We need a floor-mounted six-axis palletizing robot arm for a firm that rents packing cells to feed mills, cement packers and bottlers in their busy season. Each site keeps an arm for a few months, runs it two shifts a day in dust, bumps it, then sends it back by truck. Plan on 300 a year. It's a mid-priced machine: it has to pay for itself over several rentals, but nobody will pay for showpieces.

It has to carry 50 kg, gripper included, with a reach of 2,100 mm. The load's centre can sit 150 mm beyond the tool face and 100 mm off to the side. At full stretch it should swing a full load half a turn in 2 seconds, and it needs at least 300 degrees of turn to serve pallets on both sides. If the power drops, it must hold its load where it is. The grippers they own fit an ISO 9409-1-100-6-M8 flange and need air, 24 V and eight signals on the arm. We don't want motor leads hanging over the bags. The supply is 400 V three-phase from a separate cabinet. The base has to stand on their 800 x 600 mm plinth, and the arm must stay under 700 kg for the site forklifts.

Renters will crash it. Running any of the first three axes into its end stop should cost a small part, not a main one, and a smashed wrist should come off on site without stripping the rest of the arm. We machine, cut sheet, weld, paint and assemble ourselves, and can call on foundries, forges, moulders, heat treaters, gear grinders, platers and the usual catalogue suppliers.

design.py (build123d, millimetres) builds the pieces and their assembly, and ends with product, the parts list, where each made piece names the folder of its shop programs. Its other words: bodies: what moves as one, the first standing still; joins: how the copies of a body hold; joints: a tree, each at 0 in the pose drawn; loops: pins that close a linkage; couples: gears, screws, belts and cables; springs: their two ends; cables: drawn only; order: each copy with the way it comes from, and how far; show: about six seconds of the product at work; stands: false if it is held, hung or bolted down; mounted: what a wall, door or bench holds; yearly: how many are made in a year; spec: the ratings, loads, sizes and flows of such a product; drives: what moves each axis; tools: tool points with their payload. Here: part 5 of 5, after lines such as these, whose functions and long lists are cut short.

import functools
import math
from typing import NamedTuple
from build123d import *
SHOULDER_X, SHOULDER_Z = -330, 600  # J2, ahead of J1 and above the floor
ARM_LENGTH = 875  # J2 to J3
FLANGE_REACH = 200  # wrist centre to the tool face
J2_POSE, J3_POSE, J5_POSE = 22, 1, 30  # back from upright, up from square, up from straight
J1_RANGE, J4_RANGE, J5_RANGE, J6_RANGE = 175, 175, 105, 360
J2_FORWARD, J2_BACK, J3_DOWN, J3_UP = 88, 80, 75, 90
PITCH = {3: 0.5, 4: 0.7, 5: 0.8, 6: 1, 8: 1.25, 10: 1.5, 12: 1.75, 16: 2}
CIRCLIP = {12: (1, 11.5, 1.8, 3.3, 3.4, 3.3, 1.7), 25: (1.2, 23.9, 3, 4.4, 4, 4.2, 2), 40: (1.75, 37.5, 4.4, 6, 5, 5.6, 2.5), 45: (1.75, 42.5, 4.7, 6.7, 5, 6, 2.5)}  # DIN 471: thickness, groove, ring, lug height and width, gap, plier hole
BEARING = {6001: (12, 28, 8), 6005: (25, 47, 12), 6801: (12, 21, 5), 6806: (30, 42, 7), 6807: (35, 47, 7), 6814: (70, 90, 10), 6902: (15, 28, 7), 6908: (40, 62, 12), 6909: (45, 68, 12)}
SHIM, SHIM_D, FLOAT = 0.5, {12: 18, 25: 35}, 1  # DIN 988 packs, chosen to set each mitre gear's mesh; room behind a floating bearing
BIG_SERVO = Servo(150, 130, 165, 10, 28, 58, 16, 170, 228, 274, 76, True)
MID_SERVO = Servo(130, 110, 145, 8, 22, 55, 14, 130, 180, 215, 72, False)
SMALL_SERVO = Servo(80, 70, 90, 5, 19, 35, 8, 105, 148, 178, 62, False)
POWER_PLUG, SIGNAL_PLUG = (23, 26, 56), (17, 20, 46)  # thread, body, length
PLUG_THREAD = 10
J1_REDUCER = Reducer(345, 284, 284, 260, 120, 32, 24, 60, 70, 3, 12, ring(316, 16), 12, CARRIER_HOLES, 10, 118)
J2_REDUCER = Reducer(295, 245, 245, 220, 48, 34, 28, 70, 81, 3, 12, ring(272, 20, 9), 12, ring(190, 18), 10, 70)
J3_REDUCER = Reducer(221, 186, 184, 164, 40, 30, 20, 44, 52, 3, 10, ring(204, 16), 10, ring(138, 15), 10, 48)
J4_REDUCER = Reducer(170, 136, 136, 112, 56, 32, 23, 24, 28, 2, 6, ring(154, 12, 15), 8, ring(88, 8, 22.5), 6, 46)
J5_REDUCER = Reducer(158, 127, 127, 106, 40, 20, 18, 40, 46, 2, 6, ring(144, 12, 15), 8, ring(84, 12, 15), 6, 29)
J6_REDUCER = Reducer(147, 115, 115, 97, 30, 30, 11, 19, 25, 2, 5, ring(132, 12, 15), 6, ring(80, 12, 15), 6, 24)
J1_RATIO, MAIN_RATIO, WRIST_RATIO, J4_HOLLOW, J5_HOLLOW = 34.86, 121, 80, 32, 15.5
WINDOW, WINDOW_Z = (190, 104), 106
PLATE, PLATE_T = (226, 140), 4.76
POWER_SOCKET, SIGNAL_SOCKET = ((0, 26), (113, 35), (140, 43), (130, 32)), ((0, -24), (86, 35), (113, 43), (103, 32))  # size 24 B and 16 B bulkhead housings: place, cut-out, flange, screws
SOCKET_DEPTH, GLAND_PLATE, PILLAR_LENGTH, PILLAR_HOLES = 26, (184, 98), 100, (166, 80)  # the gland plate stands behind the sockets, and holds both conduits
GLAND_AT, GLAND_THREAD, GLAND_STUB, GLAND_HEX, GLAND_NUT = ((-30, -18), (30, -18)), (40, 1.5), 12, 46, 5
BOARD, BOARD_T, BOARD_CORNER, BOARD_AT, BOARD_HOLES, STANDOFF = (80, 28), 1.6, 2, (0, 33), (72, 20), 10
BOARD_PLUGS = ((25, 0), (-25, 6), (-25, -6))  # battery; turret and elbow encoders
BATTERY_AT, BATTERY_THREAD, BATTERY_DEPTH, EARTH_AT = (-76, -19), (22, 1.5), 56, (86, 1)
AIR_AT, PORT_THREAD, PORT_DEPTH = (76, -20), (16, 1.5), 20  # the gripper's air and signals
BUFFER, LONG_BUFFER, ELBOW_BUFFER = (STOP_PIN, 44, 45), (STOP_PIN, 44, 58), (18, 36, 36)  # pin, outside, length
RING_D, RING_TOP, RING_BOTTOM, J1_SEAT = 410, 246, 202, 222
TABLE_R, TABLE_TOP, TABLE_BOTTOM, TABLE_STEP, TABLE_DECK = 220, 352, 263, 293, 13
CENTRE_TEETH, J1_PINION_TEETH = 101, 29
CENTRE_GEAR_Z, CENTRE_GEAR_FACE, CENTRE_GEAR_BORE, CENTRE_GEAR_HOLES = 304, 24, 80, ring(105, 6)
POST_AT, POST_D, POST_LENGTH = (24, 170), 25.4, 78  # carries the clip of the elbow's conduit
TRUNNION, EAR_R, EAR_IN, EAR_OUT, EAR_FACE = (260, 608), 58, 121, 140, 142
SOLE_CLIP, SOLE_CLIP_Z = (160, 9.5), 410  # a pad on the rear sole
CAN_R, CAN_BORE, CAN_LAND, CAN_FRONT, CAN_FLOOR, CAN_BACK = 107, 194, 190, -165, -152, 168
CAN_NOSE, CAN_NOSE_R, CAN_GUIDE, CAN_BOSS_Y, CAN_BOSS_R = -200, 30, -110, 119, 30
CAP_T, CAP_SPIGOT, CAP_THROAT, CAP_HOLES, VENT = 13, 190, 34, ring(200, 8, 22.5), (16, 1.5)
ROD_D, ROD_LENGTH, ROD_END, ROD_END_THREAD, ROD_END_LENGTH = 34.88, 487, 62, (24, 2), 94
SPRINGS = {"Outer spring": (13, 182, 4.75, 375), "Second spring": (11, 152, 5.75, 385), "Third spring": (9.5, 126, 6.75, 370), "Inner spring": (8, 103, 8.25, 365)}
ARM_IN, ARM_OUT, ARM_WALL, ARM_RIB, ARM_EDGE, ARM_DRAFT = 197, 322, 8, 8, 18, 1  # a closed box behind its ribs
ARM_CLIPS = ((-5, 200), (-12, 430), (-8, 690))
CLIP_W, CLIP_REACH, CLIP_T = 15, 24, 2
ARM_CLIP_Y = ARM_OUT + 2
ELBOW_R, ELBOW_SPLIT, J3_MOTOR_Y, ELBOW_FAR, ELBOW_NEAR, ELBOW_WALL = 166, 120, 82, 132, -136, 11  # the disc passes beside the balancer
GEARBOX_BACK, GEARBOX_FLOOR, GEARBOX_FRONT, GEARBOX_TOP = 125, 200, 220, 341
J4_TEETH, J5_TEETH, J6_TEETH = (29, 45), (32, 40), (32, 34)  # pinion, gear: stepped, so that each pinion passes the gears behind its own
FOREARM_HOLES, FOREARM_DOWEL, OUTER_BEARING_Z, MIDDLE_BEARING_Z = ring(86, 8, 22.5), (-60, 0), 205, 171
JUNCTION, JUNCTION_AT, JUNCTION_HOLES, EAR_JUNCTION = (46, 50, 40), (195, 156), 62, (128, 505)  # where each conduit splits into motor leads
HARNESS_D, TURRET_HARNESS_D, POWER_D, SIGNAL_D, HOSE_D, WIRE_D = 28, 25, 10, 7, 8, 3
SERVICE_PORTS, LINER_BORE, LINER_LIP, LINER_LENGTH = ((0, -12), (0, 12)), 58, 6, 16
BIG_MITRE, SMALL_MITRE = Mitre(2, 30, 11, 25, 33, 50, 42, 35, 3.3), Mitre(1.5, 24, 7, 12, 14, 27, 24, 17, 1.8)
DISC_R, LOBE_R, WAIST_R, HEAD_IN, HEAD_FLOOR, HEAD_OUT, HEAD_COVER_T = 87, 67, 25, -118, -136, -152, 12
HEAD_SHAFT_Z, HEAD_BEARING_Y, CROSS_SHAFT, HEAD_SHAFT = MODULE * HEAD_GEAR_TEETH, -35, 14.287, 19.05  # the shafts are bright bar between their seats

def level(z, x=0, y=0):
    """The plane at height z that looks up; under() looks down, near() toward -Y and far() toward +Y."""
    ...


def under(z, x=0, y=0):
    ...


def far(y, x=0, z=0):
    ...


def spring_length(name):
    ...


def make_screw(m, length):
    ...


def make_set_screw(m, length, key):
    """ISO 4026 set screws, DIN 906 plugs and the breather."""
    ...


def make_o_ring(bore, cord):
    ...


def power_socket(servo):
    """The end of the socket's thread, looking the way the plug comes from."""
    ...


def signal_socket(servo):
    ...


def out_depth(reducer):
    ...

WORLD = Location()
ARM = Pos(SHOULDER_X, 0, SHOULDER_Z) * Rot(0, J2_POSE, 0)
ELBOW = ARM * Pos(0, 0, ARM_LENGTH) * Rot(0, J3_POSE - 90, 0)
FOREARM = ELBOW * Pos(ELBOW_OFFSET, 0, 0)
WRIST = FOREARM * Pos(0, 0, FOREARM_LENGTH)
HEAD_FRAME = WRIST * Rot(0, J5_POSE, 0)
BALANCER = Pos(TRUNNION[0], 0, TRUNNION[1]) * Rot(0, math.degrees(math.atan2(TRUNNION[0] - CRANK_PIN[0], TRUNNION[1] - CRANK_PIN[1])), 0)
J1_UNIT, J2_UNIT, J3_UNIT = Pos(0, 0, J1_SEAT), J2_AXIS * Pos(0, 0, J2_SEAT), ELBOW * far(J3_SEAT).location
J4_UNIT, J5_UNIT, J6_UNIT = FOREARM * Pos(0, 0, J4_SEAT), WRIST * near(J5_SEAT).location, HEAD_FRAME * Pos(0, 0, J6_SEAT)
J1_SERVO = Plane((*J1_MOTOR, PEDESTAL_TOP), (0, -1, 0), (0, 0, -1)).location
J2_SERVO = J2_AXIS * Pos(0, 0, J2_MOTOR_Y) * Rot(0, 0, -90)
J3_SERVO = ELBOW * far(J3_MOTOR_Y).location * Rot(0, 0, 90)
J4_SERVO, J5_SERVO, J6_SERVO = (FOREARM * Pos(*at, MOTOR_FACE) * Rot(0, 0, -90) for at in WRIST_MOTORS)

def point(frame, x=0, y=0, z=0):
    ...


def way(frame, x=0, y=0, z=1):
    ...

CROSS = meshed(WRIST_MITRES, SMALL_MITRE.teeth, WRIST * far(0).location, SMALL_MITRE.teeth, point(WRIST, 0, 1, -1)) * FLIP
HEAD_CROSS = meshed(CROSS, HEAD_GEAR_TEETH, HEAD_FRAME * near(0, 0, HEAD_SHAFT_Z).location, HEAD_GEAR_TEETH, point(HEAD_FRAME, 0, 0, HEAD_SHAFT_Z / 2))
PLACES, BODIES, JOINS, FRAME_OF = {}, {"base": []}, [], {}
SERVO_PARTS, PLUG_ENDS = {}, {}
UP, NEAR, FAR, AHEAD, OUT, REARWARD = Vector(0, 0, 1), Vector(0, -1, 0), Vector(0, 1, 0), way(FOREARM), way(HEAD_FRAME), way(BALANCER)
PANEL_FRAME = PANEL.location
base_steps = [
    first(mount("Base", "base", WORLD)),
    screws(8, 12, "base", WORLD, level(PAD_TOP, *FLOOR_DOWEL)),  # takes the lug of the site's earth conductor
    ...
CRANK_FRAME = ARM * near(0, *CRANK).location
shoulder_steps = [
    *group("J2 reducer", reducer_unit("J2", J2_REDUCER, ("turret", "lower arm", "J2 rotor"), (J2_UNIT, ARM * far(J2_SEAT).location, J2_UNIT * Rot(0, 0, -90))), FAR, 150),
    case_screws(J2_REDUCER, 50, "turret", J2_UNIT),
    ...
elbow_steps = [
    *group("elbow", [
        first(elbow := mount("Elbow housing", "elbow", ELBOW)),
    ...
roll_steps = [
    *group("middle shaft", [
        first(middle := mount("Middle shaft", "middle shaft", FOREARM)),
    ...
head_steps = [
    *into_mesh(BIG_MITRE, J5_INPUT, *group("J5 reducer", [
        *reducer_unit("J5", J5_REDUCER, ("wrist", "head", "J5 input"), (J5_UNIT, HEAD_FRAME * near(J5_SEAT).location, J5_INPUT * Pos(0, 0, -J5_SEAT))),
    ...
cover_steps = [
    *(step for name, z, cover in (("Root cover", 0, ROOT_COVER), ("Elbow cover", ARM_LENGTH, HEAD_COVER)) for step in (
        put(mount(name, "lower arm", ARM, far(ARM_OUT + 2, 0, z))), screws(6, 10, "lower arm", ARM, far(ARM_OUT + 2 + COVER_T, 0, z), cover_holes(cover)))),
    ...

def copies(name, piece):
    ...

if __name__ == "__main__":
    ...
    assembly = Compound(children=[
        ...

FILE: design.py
        *copies("O-ring 279x3", make_o_ring(279, 3)),  # O-ring 279x3
        *copies("Painted screw M5x16", make_screw(5, 16)),  # Painted screw M5x16
        *copies("Painted screw M5x20", make_screw(5, 20)),  # Painted screw M5x20
        *copies("Painted screw M12x55", make_screw(12, 55)),  # Painted screw M12x55
        *copies("Screw M3x6", make_screw(3, 6)),  # Screw M3x6
        *copies("Screw M4x5", make_screw(4, 5)),  # Screw M4x5
        *copies("Screw M4x8", make_screw(4, 8)),  # Screw M4x8
        *copies("Screw M5x16", make_screw(5, 16)),  # Screw M5x16
        *copies("Screw M6x10", make_screw(6, 10)),  # Screw M6x10
        *copies("Screw M6x12", make_screw(6, 12)),  # Screw M6x12
        *copies("Screw M6x16", make_screw(6, 16)),  # Screw M6x16
        *copies("Screw M6x20", make_screw(6, 20)),  # Screw M6x20
        *copies("Screw M6x30", make_screw(6, 30)),  # Screw M6x30
        *copies("Screw M6x35", make_screw(6, 35)),  # Screw M6x35
        *copies("Screw M6x90", make_screw(6, 90)),  # Screw M6x90
        *copies("Screw M8x12", make_screw(8, 12)),  # Screw M8x12
        *copies("Screw M8x20", make_screw(8, 20)),  # Screw M8x20
        *copies("Screw M8x30", make_screw(8, 30)),  # Screw M8x30
        *copies("Screw M8x55", make_screw(8, 55)),  # Screw M8x55
        *copies("Screw M8x70", make_screw(8, 70)),  # Screw M8x70
        *copies("Screw M10x30", make_screw(10, 30)),  # Screw M10x30
        *copies("Screw M10x35", make_screw(10, 35)),  # Screw M10x35
        *copies("Screw M10x40", make_screw(10, 40)),  # Screw M10x40
        *copies("Screw M10x120", make_screw(10, 120)),  # Screw M10x120
        *copies("Screw M12x30", make_screw(12, 30)),  # Screw M12x30
        *copies("Screw M12x40", make_screw(12, 40)),  # Screw M12x40
        *copies("Screw M12x45", make_screw(12, 45)),  # Screw M12x45
        *copies("Screw M12x50", make_screw(12, 50)),  # Screw M12x50
        *copies("Screw M12x70", make_screw(12, 70)),  # Screw M12x70
        *copies("Screw M12x110", make_screw(12, 110)),  # Screw M12x110
        *copies("Screw M16x20", make_screw(16, 20)),  # Screw M16x20
        *copies("Screw M16x50", make_screw(16, 50)),  # Screw M16x50
        *copies("Set screw M4x4", make_set_screw(4, 4, 2)),  # Set screw M4x4
        *copies("Set screw M5x8", make_set_screw(5, 8, 2.5)),  # Set screw M5x8
        *copies("Set screw M8x10", make_set_screw(8, 10, 4)),  # Set screw M8x10
    ])


# ================================================================ product
ORANGE = "#ff7d14 paint"
IRON, DUCTILE, A356, ALUMINIUM = "cast iron", "ductile iron", "aluminium A356", "aluminium 6061-T6"
GEAR_STEEL, C45, ALLOY_STEEL, SHEET, PLATE_STEEL = "case-hardening steel 16MnCr5", "steel C45", "alloy steel 42CrMo4", "steel DC01", "structural steel S355"

MADE = {
    "Base": (IRON, ORANGE), "Reducer ring": (DUCTILE, ORANGE), "Turret ring": (DUCTILE, ORANGE), "Turret": (DUCTILE, ORANGE), "Lower arm": (DUCTILE, ORANGE), "Balancer housing": (DUCTILE, ORANGE),
    "Elbow housing": (A356, ORANGE), "Forearm": (A356, ORANGE), "Wrist body": (A356, ORANGE), "Head": (A356, ORANGE),
    "Motor pedestal": (ALUMINIUM, ORANGE), "Motor plate": (ALUMINIUM, ORANGE), "Head cover": (ALUMINIUM, ORANGE), "Wrist cover": (ALUMINIUM, ORANGE), "Balancer cap": (ALUMINIUM, ORANGE),
    "Cable tube": (ALUMINIUM, "aluminium"), "Pinion carrier": (ALUMINIUM, "aluminium"), "Piston": (C45, "steel"), "Balancer rod": (C45, "chrome"),
    **{name: ("spring steel", "blackened steel") for name in SPRINGS},
    "Trunnion pin": (ALLOY_STEEL, "blackened steel"), "Crank pin": (ALLOY_STEEL, "blackened steel"), "Tool flange": (ALLOY_STEEL, "blackened steel"),
    **{name: (GEAR_STEEL, "steel") for name in ("Centre gear", "J1 pinion", "J4 pinion", "J5 pinion", "J6 pinion", "J4 gear", "J5 gear", "J6 gear", "Head gear")},
    "Outer shaft": (C45, "steel"), "Middle shaft": (C45, "steel"), "Inner shaft": ("hardened shaft steel", "steel"), "Cross shaft": (ALLOY_STEEL, "steel"), "Head shaft": (ALLOY_STEEL, "steel"),
    "Root cover": (SHEET, ORANGE), "Elbow cover": (SHEET, ORANGE), "Connector plate": (PLATE_STEEL, ORANGE), "Stop dog": ("wear steel 450 HB", ORANGE), "Battery board": ("FR4", "green plastic"),
    "Clip post": (ALUMINIUM, "aluminium"), "Gland plate": (PLATE_STEEL, "zinc steel"), "Stop pin": (ALLOY_STEEL, "blackened steel"), "Crank bush": (C45, "blackened steel"),
    "J5 spindle": (ALLOY_STEEL, "steel"), "J6 spindle": (ALLOY_STEEL, "steel"), "Coupling": (ALLOY_STEEL, "steel"), "Zero tab": (PLATE_STEEL, ORANGE), "Elbow stop": (ALLOY_STEEL, "blackened steel"),
}


def thread(on, d, pitch, depth, at=(0, 0), male=False):
    return {"male": male, "d": d, "pitch": pitch, "from": point(on.location, *at), "to": point(on.location, *at, -depth)}


def bought(name, grams, finish="steel", material="steel", threads=()):
    return {"bought": name, "grams": grams, "finish": finish, "material": material, **({"threads": list(threads)} if threads else {})}


def servo_pieces(size, servo, name, grams):
    sockets = {"brake": [thread(power_socket(servo), POWER_PLUG[0], 1, PLUG_THREAD, male=True)], "encoder": [thread(signal_socket(servo), SIGNAL_PLUG[0], 1, PLUG_THREAD, male=True)]}
    return {f"{size} servo {part}": bought(name, g, "steel" if part == "rotor" else "black paint", threads=sockets.get(part, ())) for part, g in zip(("stator", "rotor", "brake", "encoder"), grams)}


def reducer_pieces(axis, reducer, name, grams, finish="blackened steel"):
    holes = {"output": [thread(level(reducer.out), reducer.out_m, PITCH[reducer.out_m], out_depth(reducer), at) for at in reducer.out_holes if reducer is not J4_REDUCER],
             "input": [thread(level(CENTRE_GEAR_Z - J1_SEAT), 6, 1, 15, at) for at in CENTRE_GEAR_HOLES if reducer is J1_REDUCER]}
    return {f"{axis} reducer {part}": bought(name, g, finish if part == "case" else "steel", threads=holes.get(part, ())) for part, g in zip(("case", "output", "input"), grams)}


def standard_piece(name):
    """Screws, dowels, keys, circlips, shims, O-rings and ball bearings carry their size in their name."""
    *words, size = name.split()
    kind = " ".join(words)
    if kind in ("Screw", "Painted screw", "Set screw"):
        return {"bought": f"{'ISO4026' if kind == 'Set screw' else 'ISO4762'} {size}", "finish": ORANGE if kind == "Painted screw" else "blackened steel"}
    if kind in ("Dowel", "O-ring"):
        return {"bought": f"{'ISO2338' if kind == 'Dowel' else 'ORING'} {size}"}
    if kind == "Key":
        return {"bought": f"parallel key DIN6885 A {size.replace('x', ' x ')}, steel C45", "material": C45, "finish": "bright steel"}
    if kind == "Circlip":
        thick, root = CIRCLIP[int(size)][:2]
        return {"bought": f"shaft circlip DIN 471 {size} x {thick}, groove {root} x {thick + 0.1:g}", "material": "spring steel", "finish": "blackened spring steel", "flexible": True}
    if kind == "Shim":
        return {"bought": f"shim ring {size} x {SHIM_D[int(size)]} x {SHIM}, steel, DIN 988", "material": "steel", "finish": "bright steel"}
    number = int(words[1])
    suffix = "2RS C3" if number == 6807 else "2RS"  # both rings of the bell's bearing are gripped, so it has the wider clearance
    return {"bought": f"BEARING {number}" if BEARING[number][0] <= 25 else "ball bearing {} {}, {} x {} x {}".format(number, suffix, *BEARING[number]), "finish": "bright steel", "material": "bearing steel 100Cr6"}


BOUGHT = {
    **servo_pieces("Large", BIG_SERVO, "AC servo motor 150 frame, 400 V 4.2 kW, 27 N m at 1500 rpm, 3000 rpm at most, with 24 V brake of 35 N m and absolute encoder", (13000, 5000, 3300, 700)),
    **servo_pieces("Medium", MID_SERVO, "AC servo motor 130 frame, 400 V 2 kW, 9.55 N m at 2000 rpm, 3000 rpm at most, with 24 V brake of 21 N m and absolute encoder", (6300, 2400, 1800, 500)),
    **servo_pieces("Small", SMALL_SERVO, "AC servo motor 80 frame, 400 V 1 kW, 3.18 N m at 3000 rpm, 5000 rpm at most, with 24 V brake of 4 N m and absolute encoder", (2000, 700, 650, 250)),
    **reducer_pieces("J1", J1_REDUCER, "hollow two-stage cycloidal reducer size 200, 34.86 to 1, 1960 N m", (12500, 34000, 3600)),
    **reducer_pieces("J2", J2_REDUCER, "two-stage cycloidal reducer size 380, 121 to 1, 3720 N m", (11000, 19400, 1200)),
    **reducer_pieces("J3", J3_REDUCER, "two-stage cycloidal reducer size 125, 121 to 1, 1225 N m", (4800, 8500, 600)),
    **reducer_pieces("J4", J4_REDUCER, "hollow cycloidal reducer size 25, 80 to 1, 245 N m", (3100, 2800, 600)),
    **reducer_pieces("J5", J5_REDUCER, "high-torque strain wave gearbox size 40, hollow shaft, 80 to 1, 268 N m", (2300, 2900, 600)),
    **reducer_pieces("J6", J6_REDUCER, "high-torque strain wave gearbox size 32, 80 to 1, 153 N m, tilting moment 580 N m", (1400, 2400, 300), ORANGE),
    **{f"{size} mitre {member}": bought(f"hardened and ground stock spiral mitre gear, {hand} hand, module {gear.module}, {gear.teeth} teeth, bore {gear.bore} with keyway", grams)
       for size, gear, grams in (("Large", BIG_MITRE, 230), ("Small", SMALL_MITRE, 50)) for member, hand in (("pinion", "left"), ("gear", "right"))},
    "Needle cup": bought("caged drawn-cup needle bearing, 12 x 16 x 10", 2.5, "bright steel"),
    "Needle cage": bought("caged drawn-cup needle bearing, 12 x 16 x 10", 2, "bright steel"),
    "Rod bush": bought("wrapped composite bush 35 x 39 x 30", 52, "tin-plated steel", "mild steel strip with sintered bronze and PTFE lining"),
    "Trunnion bush": bought("wrapped composite bush 30 x 34 x 20", 30, "tin-plated steel", "mild steel strip with sintered bronze and PTFE lining"),
    "Rod end": bought("male rod end, bore 25, M24x2, 60 kN", 480, "zinc steel", threads=[thread(level(ROD_END_LENGTH), *ROD_END_THREAD, 57, male=True)]),
    "Rod end ball": bought("male rod end, bore 25, M24x2, 60 kN", 150, "bright steel"),
    "Lock nut": bought("thin hexagon nut DIN 439 M24x2", 60, "zinc steel", threads=[thread(level(12), *ROD_END_THREAD, 12)]),
    "Crank washer": bought("hardened heavy washer DIN 6340 M10, 10.5 x 28 x 4", 17, "zinc steel"),
    "Lip seal": bought("rotary shaft seal 40 x 62 x 7, type A, nbr", 20, "black rubber", "rubber"),
    "Base seal": bought("rotary shaft seal 68 x 90 x 10, type A, nbr", 45, "black rubber", "rubber"),
    "Rod wiper": bought("metal-cased rod wiper 35 x 45 x 7, 10 high with its lip, nbr", 12, "black rubber", "rubber"),
    "Bore circlip": {**bought("bore circlip DIN 472 47 x 1.75, groove 49.5 x 1.85", 7, "blackened spring steel", "spring steel"), "flexible": True},
    "Wave washer": {**bought("wave spring washer for bearing 6001, 27.6 x 23 x 0.4, 80 N", 0.6, "blackened spring steel", "spring steel"), "flexible": True},
    "Grease plug": bought("taper screw plug DIN906 M10x1, steel, hexagon socket 5", 3.9, ORANGE, threads=[thread(Plane.XY, 10, 1, 8, male=True)]),
    "Breather": bought("flush breather plug M16x1.5 with a sintered filter, hexagon socket 8", 12, "brass", "brass", [thread(Plane.XY, *VENT, 10, male=True)]),
    "Grease nipple": bought("grease nipple M6, DIN 71412 A, straight", 3.1, "zinc steel", threads=[thread(Plane.XY, 6, 1, 5.5, male=True)]),
    **{name: bought(f"polyurethane bush {pin - 1} x {outside} x {length}, 95 Shore A", grams, "black plastic", "TPU")
       for name, (pin, outside, length), grams in (("Stop buffer", BUFFER, 60), ("Shoulder buffer", LONG_BUFFER, 77), ("Elbow buffer", ELBOW_BUFFER, 34))},
    "Power plug": bought("keyed M23 servo power plug, 8 pins, 630 V 30 A", 120, "black plastic", "zinc", [thread(Plane.XY, POWER_PLUG[0], 1, PLUG_THREAD)]),
    "Encoder plug": bought("keyed M17 encoder plug, 9 pins, 60 V 3 A", 50, "black plastic", "zinc", [thread(Plane.XY, SIGNAL_PLUG[0], 1, PLUG_THREAD)]),
    "Power socket": bought("heavy-duty modular bulkhead connector size 24 B, 500 V: 9 contacts of 40 A, 20 of 16 A, 12 of 10 A", 420, "grey paint", "aluminium"),
    "Signal socket": bought("heavy-duty shielded bulkhead connector size 16 B, 72 contacts, 250 V 10 A", 300, "grey paint", "aluminium"),
    "Air bulkhead": bought("push-in bulkhead union for 8 mm hose, M16x1.5, 10 bar", 30, "nickel", "brass", [thread(Plane.XY, *PORT_THREAD, PORT_DEPTH, male=True)]),
    "Tool socket": bought("keyed M12 panel socket, 12 pins, 30 V 1.5 A, M16x1.5", 25, "nickel", "brass", [thread(Plane.XY, *PORT_THREAD, PORT_DEPTH, male=True)]),
    **{f"Conduit gland {d}": bought(f"strain-relief gland M40x1.5 for {d} mm conduit", 50, "black plastic", "PA6", [thread(Plane.XY, *GLAND_THREAD, GLAND_STUB, male=True)]) for d in (TURRET_HARNESS_D, HARNESS_D)},
    "Gland nut": bought("gland lock nut M40x1.5", 24, "nickel", "brass", [thread(level(GLAND_NUT), *GLAND_THREAD, GLAND_NUT)]),
    "Pillar": bought("female-female spacer post M6, 100 long", 62, "zinc steel", threads=[thread(end, 6, 1, 14) for end in (under(0), level(PILLAR_LENGTH))]),
    "Tube liner": bought("push-in insulating bushing for a 63.5 mm bore", 15, "black plastic", "PA6"),
    "Turret clip": bought("rubber-lined cable clamp for 25 mm conduit, M6", 18, "black rubber"),
    "Service junction": bought("moulded harness breakout for conduit to 28 mm, 8 leads and two M16 ports, 690 V 40 A", 140, "black plastic", "PA6", [thread(level(JUNCTION[2]), *PORT_THREAD, PORT_DEPTH + 3, at) for at in SERVICE_PORTS]),
    "Harness junction": bought("moulded harness breakout for conduit to 28 mm and up to 8 leads, 690 V 40 A", 140, "black plastic", "PA6"),
    "Harness clip": bought("rubber-lined cable clamp for 28 mm conduit, M6", 20, "black rubber"),
    "Encoder battery": bought("panel-mount holder M22x1.5 with screw cap and lithium thionyl chloride cell 3.6 V 3.6 Ah, not rechargeable", 40, "black plastic", "ABS", [thread(Plane.XY, *BATTERY_THREAD, 10, male=True)]),
    "Earth lug": bought("crimp ring lug M4 for 6 mm2", 2, "tin-plated copper", "copper"),
    "Standoff": bought("male-female spacer post M3, 10 long", 2, "brass", "brass", [thread(Plane.XY, 3, 0.5, 4, male=True), thread(level(STANDOFF), 3, 0.5, 7)]),
}


def hinge(name, on, moves, frame, limits=None, sense=1):
    return {"name": name, "type": "hinge", "on": on, "moves": moves, "at": point(frame), "axis": way(frame) * sense, **({"range": limits} if limits else {})}


def geared(follows, drive, ratio, follower, driver, **more):
    return {"follows": follows, "drive": drive, "ratio": ratio, "between": [follower, driver], **more}


def reduced(follows, axis, ratio):
    return geared(follows, axis, ratio, f"{axis} reducer input-1", f"{axis} reducer output-1", unit=True)


def drive(axis, rated, peak, speed, **more):
    return {"joint": axis, "by": SERVO_PARTS[axis][:2], "rated": rated, "peak": peak, "speed": speed, "brake": True, **more}


def cable(d, *corners, finish="black rubber"):
    """A cable from the first corner (body, point) to the last, bent round the others at three diameters' radius or more."""
    legs, through = [b - a for (_, a), (_, b) in zip(corners, corners[1:])], []
    for (body, corner), *pair in zip(corners[1:], legs, legs[1:]):
        before, after = (leg.normalized() for leg in pair)
        half = math.radians(before.get_angle(after)) / 2
        lead = max(3.05 * d * math.tan(half), 0.44 * min(leg.length for leg in pair) * (d <= POWER_D))
        middle = corner + (after - before).normalized() * lead * math.tan(half / 2)
        through += [[body, corner - before * lead, before], *[[body, middle, (before + after).normalized()]] * (half > 0.4), [body, corner + after * lead, after]]
    return {"d": d, "finish": finish, "through": [[*corners[0], legs[0].normalized()], *through, [*corners[-1], legs[-1].normalized()]]}


def on(body, frame, *points):
    return [(body, point(frame, *at)) for at in points]


def plug_end(axis, k, frame):
    return (frame.inverse() * PLUG_ENDS[axis][k]).position


def turret_lead(axis, k, d, rise, floor, port):
    """Out of the plug, down at x = rise, along the floor past the J1 motor, and into the breakout's face."""
    end, x, z = plug_end(axis, k, WORLD), EAR_JUNCTION[0] + port[0], EAR_JUNCTION[1] + port[1]
    lane = -224 - 11 * k - 22 * (axis == "J2")
    return cable(d, *on("turret", WORLD, end, (rise, end.Y, end.Z), (rise, end.Y if axis == "J2" else lane, floor), (-30, lane, z), (x, lane, z), (x, JUNCTION_FACE, z)))


def elbow_lead(axis, k, d, lane, port):
    """Out of the plug, along a lane on the motors' near side, and into the breakout's back."""
    end, x, y = plug_end(axis, k, ELBOW), JUNCTION_AT[0] + port[0], ELBOW_NEAR - port[1]
    loop = [(end.X, end.Y, -190 + 20 * k), (90 - 20 * k, end.Y - 12, -190 + 20 * k), (150 + 12 * k, lane, -50)] if axis == "J3" else [(end.X, lane, end.Z)]
    return cable(d, *on("elbow", ELBOW, end, *loop, (x, lane, 50), (x, y, 108), (x, y, JUNCTION_AT[1] - JUNCTION[1] / 2)))


def behind_plate(d, *corners, **finish):
    return cable(d, *on("base", PANEL_FRAME, *corners), **finish)


def board_plug(k, z=None):
    """A plug of the board, or a point above it, in the connector plate's frame."""
    return (BOARD_AT[0] - BOARD_PLUGS[k][0], BOARD_AT[1] - BOARD_PLUGS[k][1], z or STANDOFF + BOARD_T - PILLAR_LENGTH)


def up_the_tube(k):
    """From a gland of the base to the mouth of the cable tube."""
    return [*on("base", PANEL_FRAME, (*GLAND_AT[k], GLAND_MOUTH), (*GLAND_AT[k], GLAND_MOUTH - 75)), ("base", Vector(0, TUBE_LANES[k], WINDOW_Z + GLAND_AT[k][1]))]


SOCKET_BACK, GLAND_MOUTH, TUBE_LANES = PLATE_T - SOCKET_DEPTH, GLAND_STUB - PLATE_T - PILLAR_LENGTH, (SOLE_CLIP[1] - CLIP_REACH, 13)
SOLE_RUN = [(x, TUBE_LANES[0], SOLE_CLIP_Z + CLIP_T + TURRET_HARNESS_D / 2) for x in (0, SOLE_CLIP[0] + 24)]
JUNCTION_FACE, CONDUIT_Z = -EAR_OUT - 1 - JUNCTION[2], TABLE_TOP + POST_LENGTH + CLIP_T + HARNESS_D / 2
ARM_RUN = [(x - CLIP_REACH, ARM_CLIP_Y + CLIP_T + HARNESS_D / 2, z + step) for x, z in ARM_CLIPS for step in (-30, 30)]

# Supply: the cabinet (left out) sends everything to the two sockets of the base. Its two-channel stop button opens the contactors of the drives and the brake rail.
#   drive rail, 400 V three-phase from six servo drives: J1, J2 11 A (33 peak), 4 x 1.5 mm2; J3 5.5 A (17 peak) and J4, J5, J6 3 A (9 peak), 4 x 1 mm2
#   brake rail, 24 V 5 A from the cabinet, one relay output a brake: a pair in each power lead, with the motor's thermistor and its earth
#   encoder rail, 5 V 1.2 A from the drives, with the serial pair in each shielded encoder lead
#   backup rail, 3.6 V 0.5 mA from the cell, through the board's fuse and a diode for each conduit, and on in the encoder leads; the cell is changed from outside while the encoder rail is on
#   gripper: 24 V 1.5 A and ten signals from the cabinet, and an 8 mm air hose from the bulkhead, in the elbow conduit to the two ports of its breakout
#   power socket, 36 of 41 contacts: the phases of J1 to J3 (40 A), those of J4 to J6 and six earths (16 A), six brake pairs (10 A)
#   signal socket, 66 of 72 contacts: six cores and a shield for each encoder, six thermistor pairs, twelve cores for the gripper
#   turret conduit and breakout: J1, J2.  Elbow conduit and breakout: J3 to J6.  Earth: the power socket to the lug on the plate, and the site's conductor to the base's own screw.
# Both conduits are torsion-rated, 360 degrees a metre, and take J1's turn over the 600 mm between their glands and their clips on the turret.
CABLES = [
    cable(TURRET_HARNESS_D, *up_the_tube(0), *on("turret", WORLD, *SOLE_RUN, (282, -30, 404), (258, -200, 440), (186, -175, 490), (EAR_JUNCTION[0] + JUNCTION[1] / 2, -164, EAR_JUNCTION[1]))),
    cable(HARNESS_D, *up_the_tube(1), *on("turret", WORLD, (0, TUBE_LANES[1], CONDUIT_Z), (0, ARM_OUT + 80, CONDUIT_Z), (SHOULDER_X, ARM_OUT + 80, 440)),
          *on("lower arm", ARM, (0, ARM_OUT + 60, 0), *ARM_RUN, (0, ARM_OUT + 55, ARM_LENGTH - 20)),
          *on("elbow", ELBOW, (130, ARM_OUT + 65, 50), (262, ARM_OUT - 30, 245), (312, 50, 246), (258, -163, 256), (JUNCTION_AT[0], -158, JUNCTION_AT[1] + JUNCTION[1] / 2))),
    turret_lead("J1", 0, POWER_D, -135, 430, (-12, 12)),
    turret_lead("J1", 1, SIGNAL_D, -108, 470, (-12, -12)),
    turret_lead("J2", 0, POWER_D, -200, 415, (12, 0)),
    turret_lead("J2", 1, SIGNAL_D, -175, 440, (12, -15)),
    *(elbow_lead(axis, k, d, lane - 11 * k, (x, 16 + 14 * k)) for axis, lane, x in (("J3", -198, -17), ("J6", -164, -6), ("J5", -200, 6), ("J4", -164, 17)) for k, d in enumerate((POWER_D, SIGNAL_D))),
    *(behind_plate(12, (x, y + 5, GLAND_MOUTH), (x, y + 5, GLAND_MOUTH + 16), (x, POWER_SOCKET[0][1] - 8, SOCKET_BACK - 16), (x, POWER_SOCKET[0][1] - 8, SOCKET_BACK)) for x, y in GLAND_AT),
    *(behind_plate(9, (x, y - 6, GLAND_MOUTH), (x, y - 6, SOCKET_BACK)) for x, y in GLAND_AT),
    behind_plate(HOSE_D, (*AIR_AT, PLATE_T - PORT_DEPTH), (*AIR_AT, -34), (GLAND_AT[1][0] + 9, AIR_AT[1], GLAND_MOUTH + 16), (GLAND_AT[1][0] + 9, AIR_AT[1], GLAND_MOUTH), finish="blue plastic"),
    behind_plate(WIRE_D, (*BATTERY_AT, PLATE_T - BATTERY_DEPTH), (*BATTERY_AT, -66), (BATTERY_AT[0], BOARD_AT[1], -66), board_plug(0, -66), board_plug(0)),
    *(behind_plate(WIRE_D, board_plug(k), board_plug(k, z), (x, board_plug(k)[1], z), (x, -14, z), (x, -14, SOCKET_BACK)) for k, x, z in ((1, 0, -68), (2, -8, -64))),
    behind_plate(4, (EARTH_AT[0] - 18, EARTH_AT[1], -2.5), (52, EARTH_AT[1], -2.5), (52, EARTH_AT[1], -50), (50, 32, -50), (50, 32, SOCKET_BACK), finish="green plastic"),
]
J4_STEP, J5_STEP, J6_STEP = (-gear / pinion for pinion, gear in (J4_TEETH, J5_TEETH, J6_TEETH))

product = {
    "name": "Six-axis palletizing robot arm, 50 kg",
    "yearly": 300,
    "pieces": {name: {"folder": name.lower().replace(" ", "_"), "material": MADE[name][0], "finish": MADE[name][1]} if name in MADE else BOUGHT.get(name) or standard_piece(name) for name in PLACES},
    "bodies": BODIES,
    # All screws are set with thread locker, and the flat joints of the grease rooms are laid in liquid gasket.
    "joins": JOINS,
    "joints": [  # the ranges are the controller's; J1, J2 and J3 meet their stops up to 2 degrees beyond them
        hinge("J1", "base", "turret", J1_UNIT, [-J1_RANGE, J1_RANGE]),
        hinge("J2", "turret", "lower arm", J2_UNIT, [-J2_FORWARD - J2_POSE, J2_BACK - J2_POSE]),  # fully back, the controller keeps J3 from going down, clear of the balancer: a range here can't depend on another
        hinge("J3", "lower arm", "elbow", J3_UNIT, [-J3_DOWN - J3_POSE, J3_UP - J3_POSE]),
        hinge("J4", "elbow", "wrist", J4_UNIT, [-J4_RANGE, J4_RANGE]),
        hinge("J5", "wrist", "head", J5_UNIT, [-J5_RANGE - J5_POSE, J5_RANGE - J5_POSE], -1),
        hinge("J6", "head", "flange", J6_UNIT, [-J6_RANGE, J6_RANGE]),
        hinge("balancer swing", "turret", "balancer", BALANCER * far(0).location, [-9, 30]),
        {"name": "balancer stroke", "type": "slide", "on": "balancer", "moves": "rod", "at": point(BALANCER, z=CAN_NOSE), "axis": -REARWARD, "range": [-30, 176]},
        hinge("J1 input", "base", "J1 input", J1_UNIT),  # its bearings turn with the turret; counted from the base, with one turn added to its ratio
        hinge("J1 rotor", "turret", "J1 rotor", J1_SERVO, sense=-1),
        hinge("J2 rotor", "turret", "J2 rotor", J2_SERVO),
        hinge("J3 rotor", "elbow", "J3 rotor", J3_SERVO),
        *(hinge(f"{axis} rotor", "elbow", f"{axis} rotor", frame) for axis, frame in (("J4", J4_SERVO), ("J5", J5_SERVO), ("J6", J6_SERVO))),
        hinge("outer shaft", "elbow", "outer shaft", FOREARM * Pos(0, 0, OUTER_BEARING_Z)),
        hinge("middle shaft", "wrist", "middle shaft", WRIST * Pos(0, 0, -BIG_MITRE.back)),
        hinge("inner shaft", "elbow", "inner shaft", FOREARM * Pos(0, 0, GEARBOX_BACK)),
        hinge("J5 input", "wrist", "J5 input", J5_UNIT),
        hinge("cross shaft", "head", "cross shaft", CROSS * Pos(0, 0, -HEAD_OUT)),
        hinge("head shaft", "head", "head shaft", HEAD_CROSS * Pos(0, 0, -HEAD_BEARING_Y)),
        hinge("J6 input", "head", "J6 input", J6_UNIT),
    ],
    "loops": [{"between": ["rod", "lower arm"], "at": point(CRANK_FRAME), "axis": FAR}],
    "couples": [
        reduced("J1 input", "J1", J1_RATIO + 1),
        geared("J1 rotor", "J1", -J1_RATIO * CENTRE_TEETH / J1_PINION_TEETH, "J1 pinion-1", "Centre gear-1"),
        reduced("J2 rotor", "J2", MAIN_RATIO),
        reduced("J3 rotor", "J3", -MAIN_RATIO),
        reduced("outer shaft", "J4", WRIST_RATIO),
        geared("J4 rotor", "outer shaft", J4_STEP, "J4 pinion-1", "J4 gear-1"),
        reduced("J5 input", "J5", WRIST_RATIO),
        geared("middle shaft", "J5 input", 1, "Large mitre pinion-1", "Large mitre gear-1"),
        geared("J5 rotor", "middle shaft", J5_STEP, "J5 pinion-1", "J5 gear-1"),  # the rotor also follows J4, by the controller: a couple takes one drive only
        reduced("J6 input", "J6", -WRIST_RATIO),
        geared("head shaft", "J6 input", -1, "Small mitre pinion-2", "Small mitre gear-1"),
        geared("cross shaft", "head shaft", -1, "Head gear-1", "Head gear-2"),
        geared("inner shaft", "cross shaft", -1, "Small mitre pinion-1", "Small mitre gear-2"),  # the shaft also follows J4 and J5, by the controller: a couple takes one drive only
        geared("J6 rotor", "inner shaft", J6_STEP, "J6 pinion-1", "J6 gear-1"),
    ],
    "springs": [{"copy": f"{name}-1", "from": ["balancer", point(BALANCER, z=CAN_FLOOR)], "to": ["rod", point(BALANCER, z=CAN_FLOOR + spring_length(name))]} for name in SPRINGS],
    "drives": [drive("J1", 1960, 4900, 148), drive("J2", 2750, 6900, 148), drive("J3", 980, 2900, 148), drive("J4", 245, 610, 222),
               drive("J5", 215, 640, 222, **{"with": "J4"}), drive("J6", 153, 395, 222, **{"with": "J5"})],  # the J6 motor turns with J4 too
    "tools": [{"on": "Tool flange-1", "at": point(HEAD_FRAME, z=FLANGE_REACH), "payload_kg": 50}],
    "cables": CABLES,
    # A draw bolt in the rod's thread pulls the piston in against the springs (2.3 kN) until the cap is on; a jack screw in the breather's thread then sets the eye for the crank pin.
    # The harness goes in last
    "order": base_steps + shoulder_steps + elbow_steps + roll_steps + head_steps + cover_steps,
    "show": [
        {"move": {"J1": -60, "J2": -62, "J3": -21, "J5": -60}, "seconds": 1.5},
        {"move": {"J2": -38, "J3": -15, "J5": -90}, "seconds": 0.8},
        {"move": {"J1": 120, "J6": 180}, "seconds": 1.5},
        {"move": {"J2": -76, "J3": -22, "J5": -45}, "seconds": 0.9},
        {"move": {"J1": 0, "J2": 0, "J3": 0, "J4": 90, "J5": 0, "J6": 0}, "seconds": 1.5},
        {"move": {"J4": 0}, "seconds": 0.6},
    ],
    "stands": False,  # it is anchored to the floor, and works inside a fence
    "mounted": ["Base-1"],
    "spec": {"grams": 530000, "volts": 400, "mates": [["Tool flange-1", "PCD 100"]], "loads": [{"on": "Tool flange-1", "newtons": 490, "way": -UP, "at": point(HEAD_FRAME, z=FLANGE_REACH)}]},
}
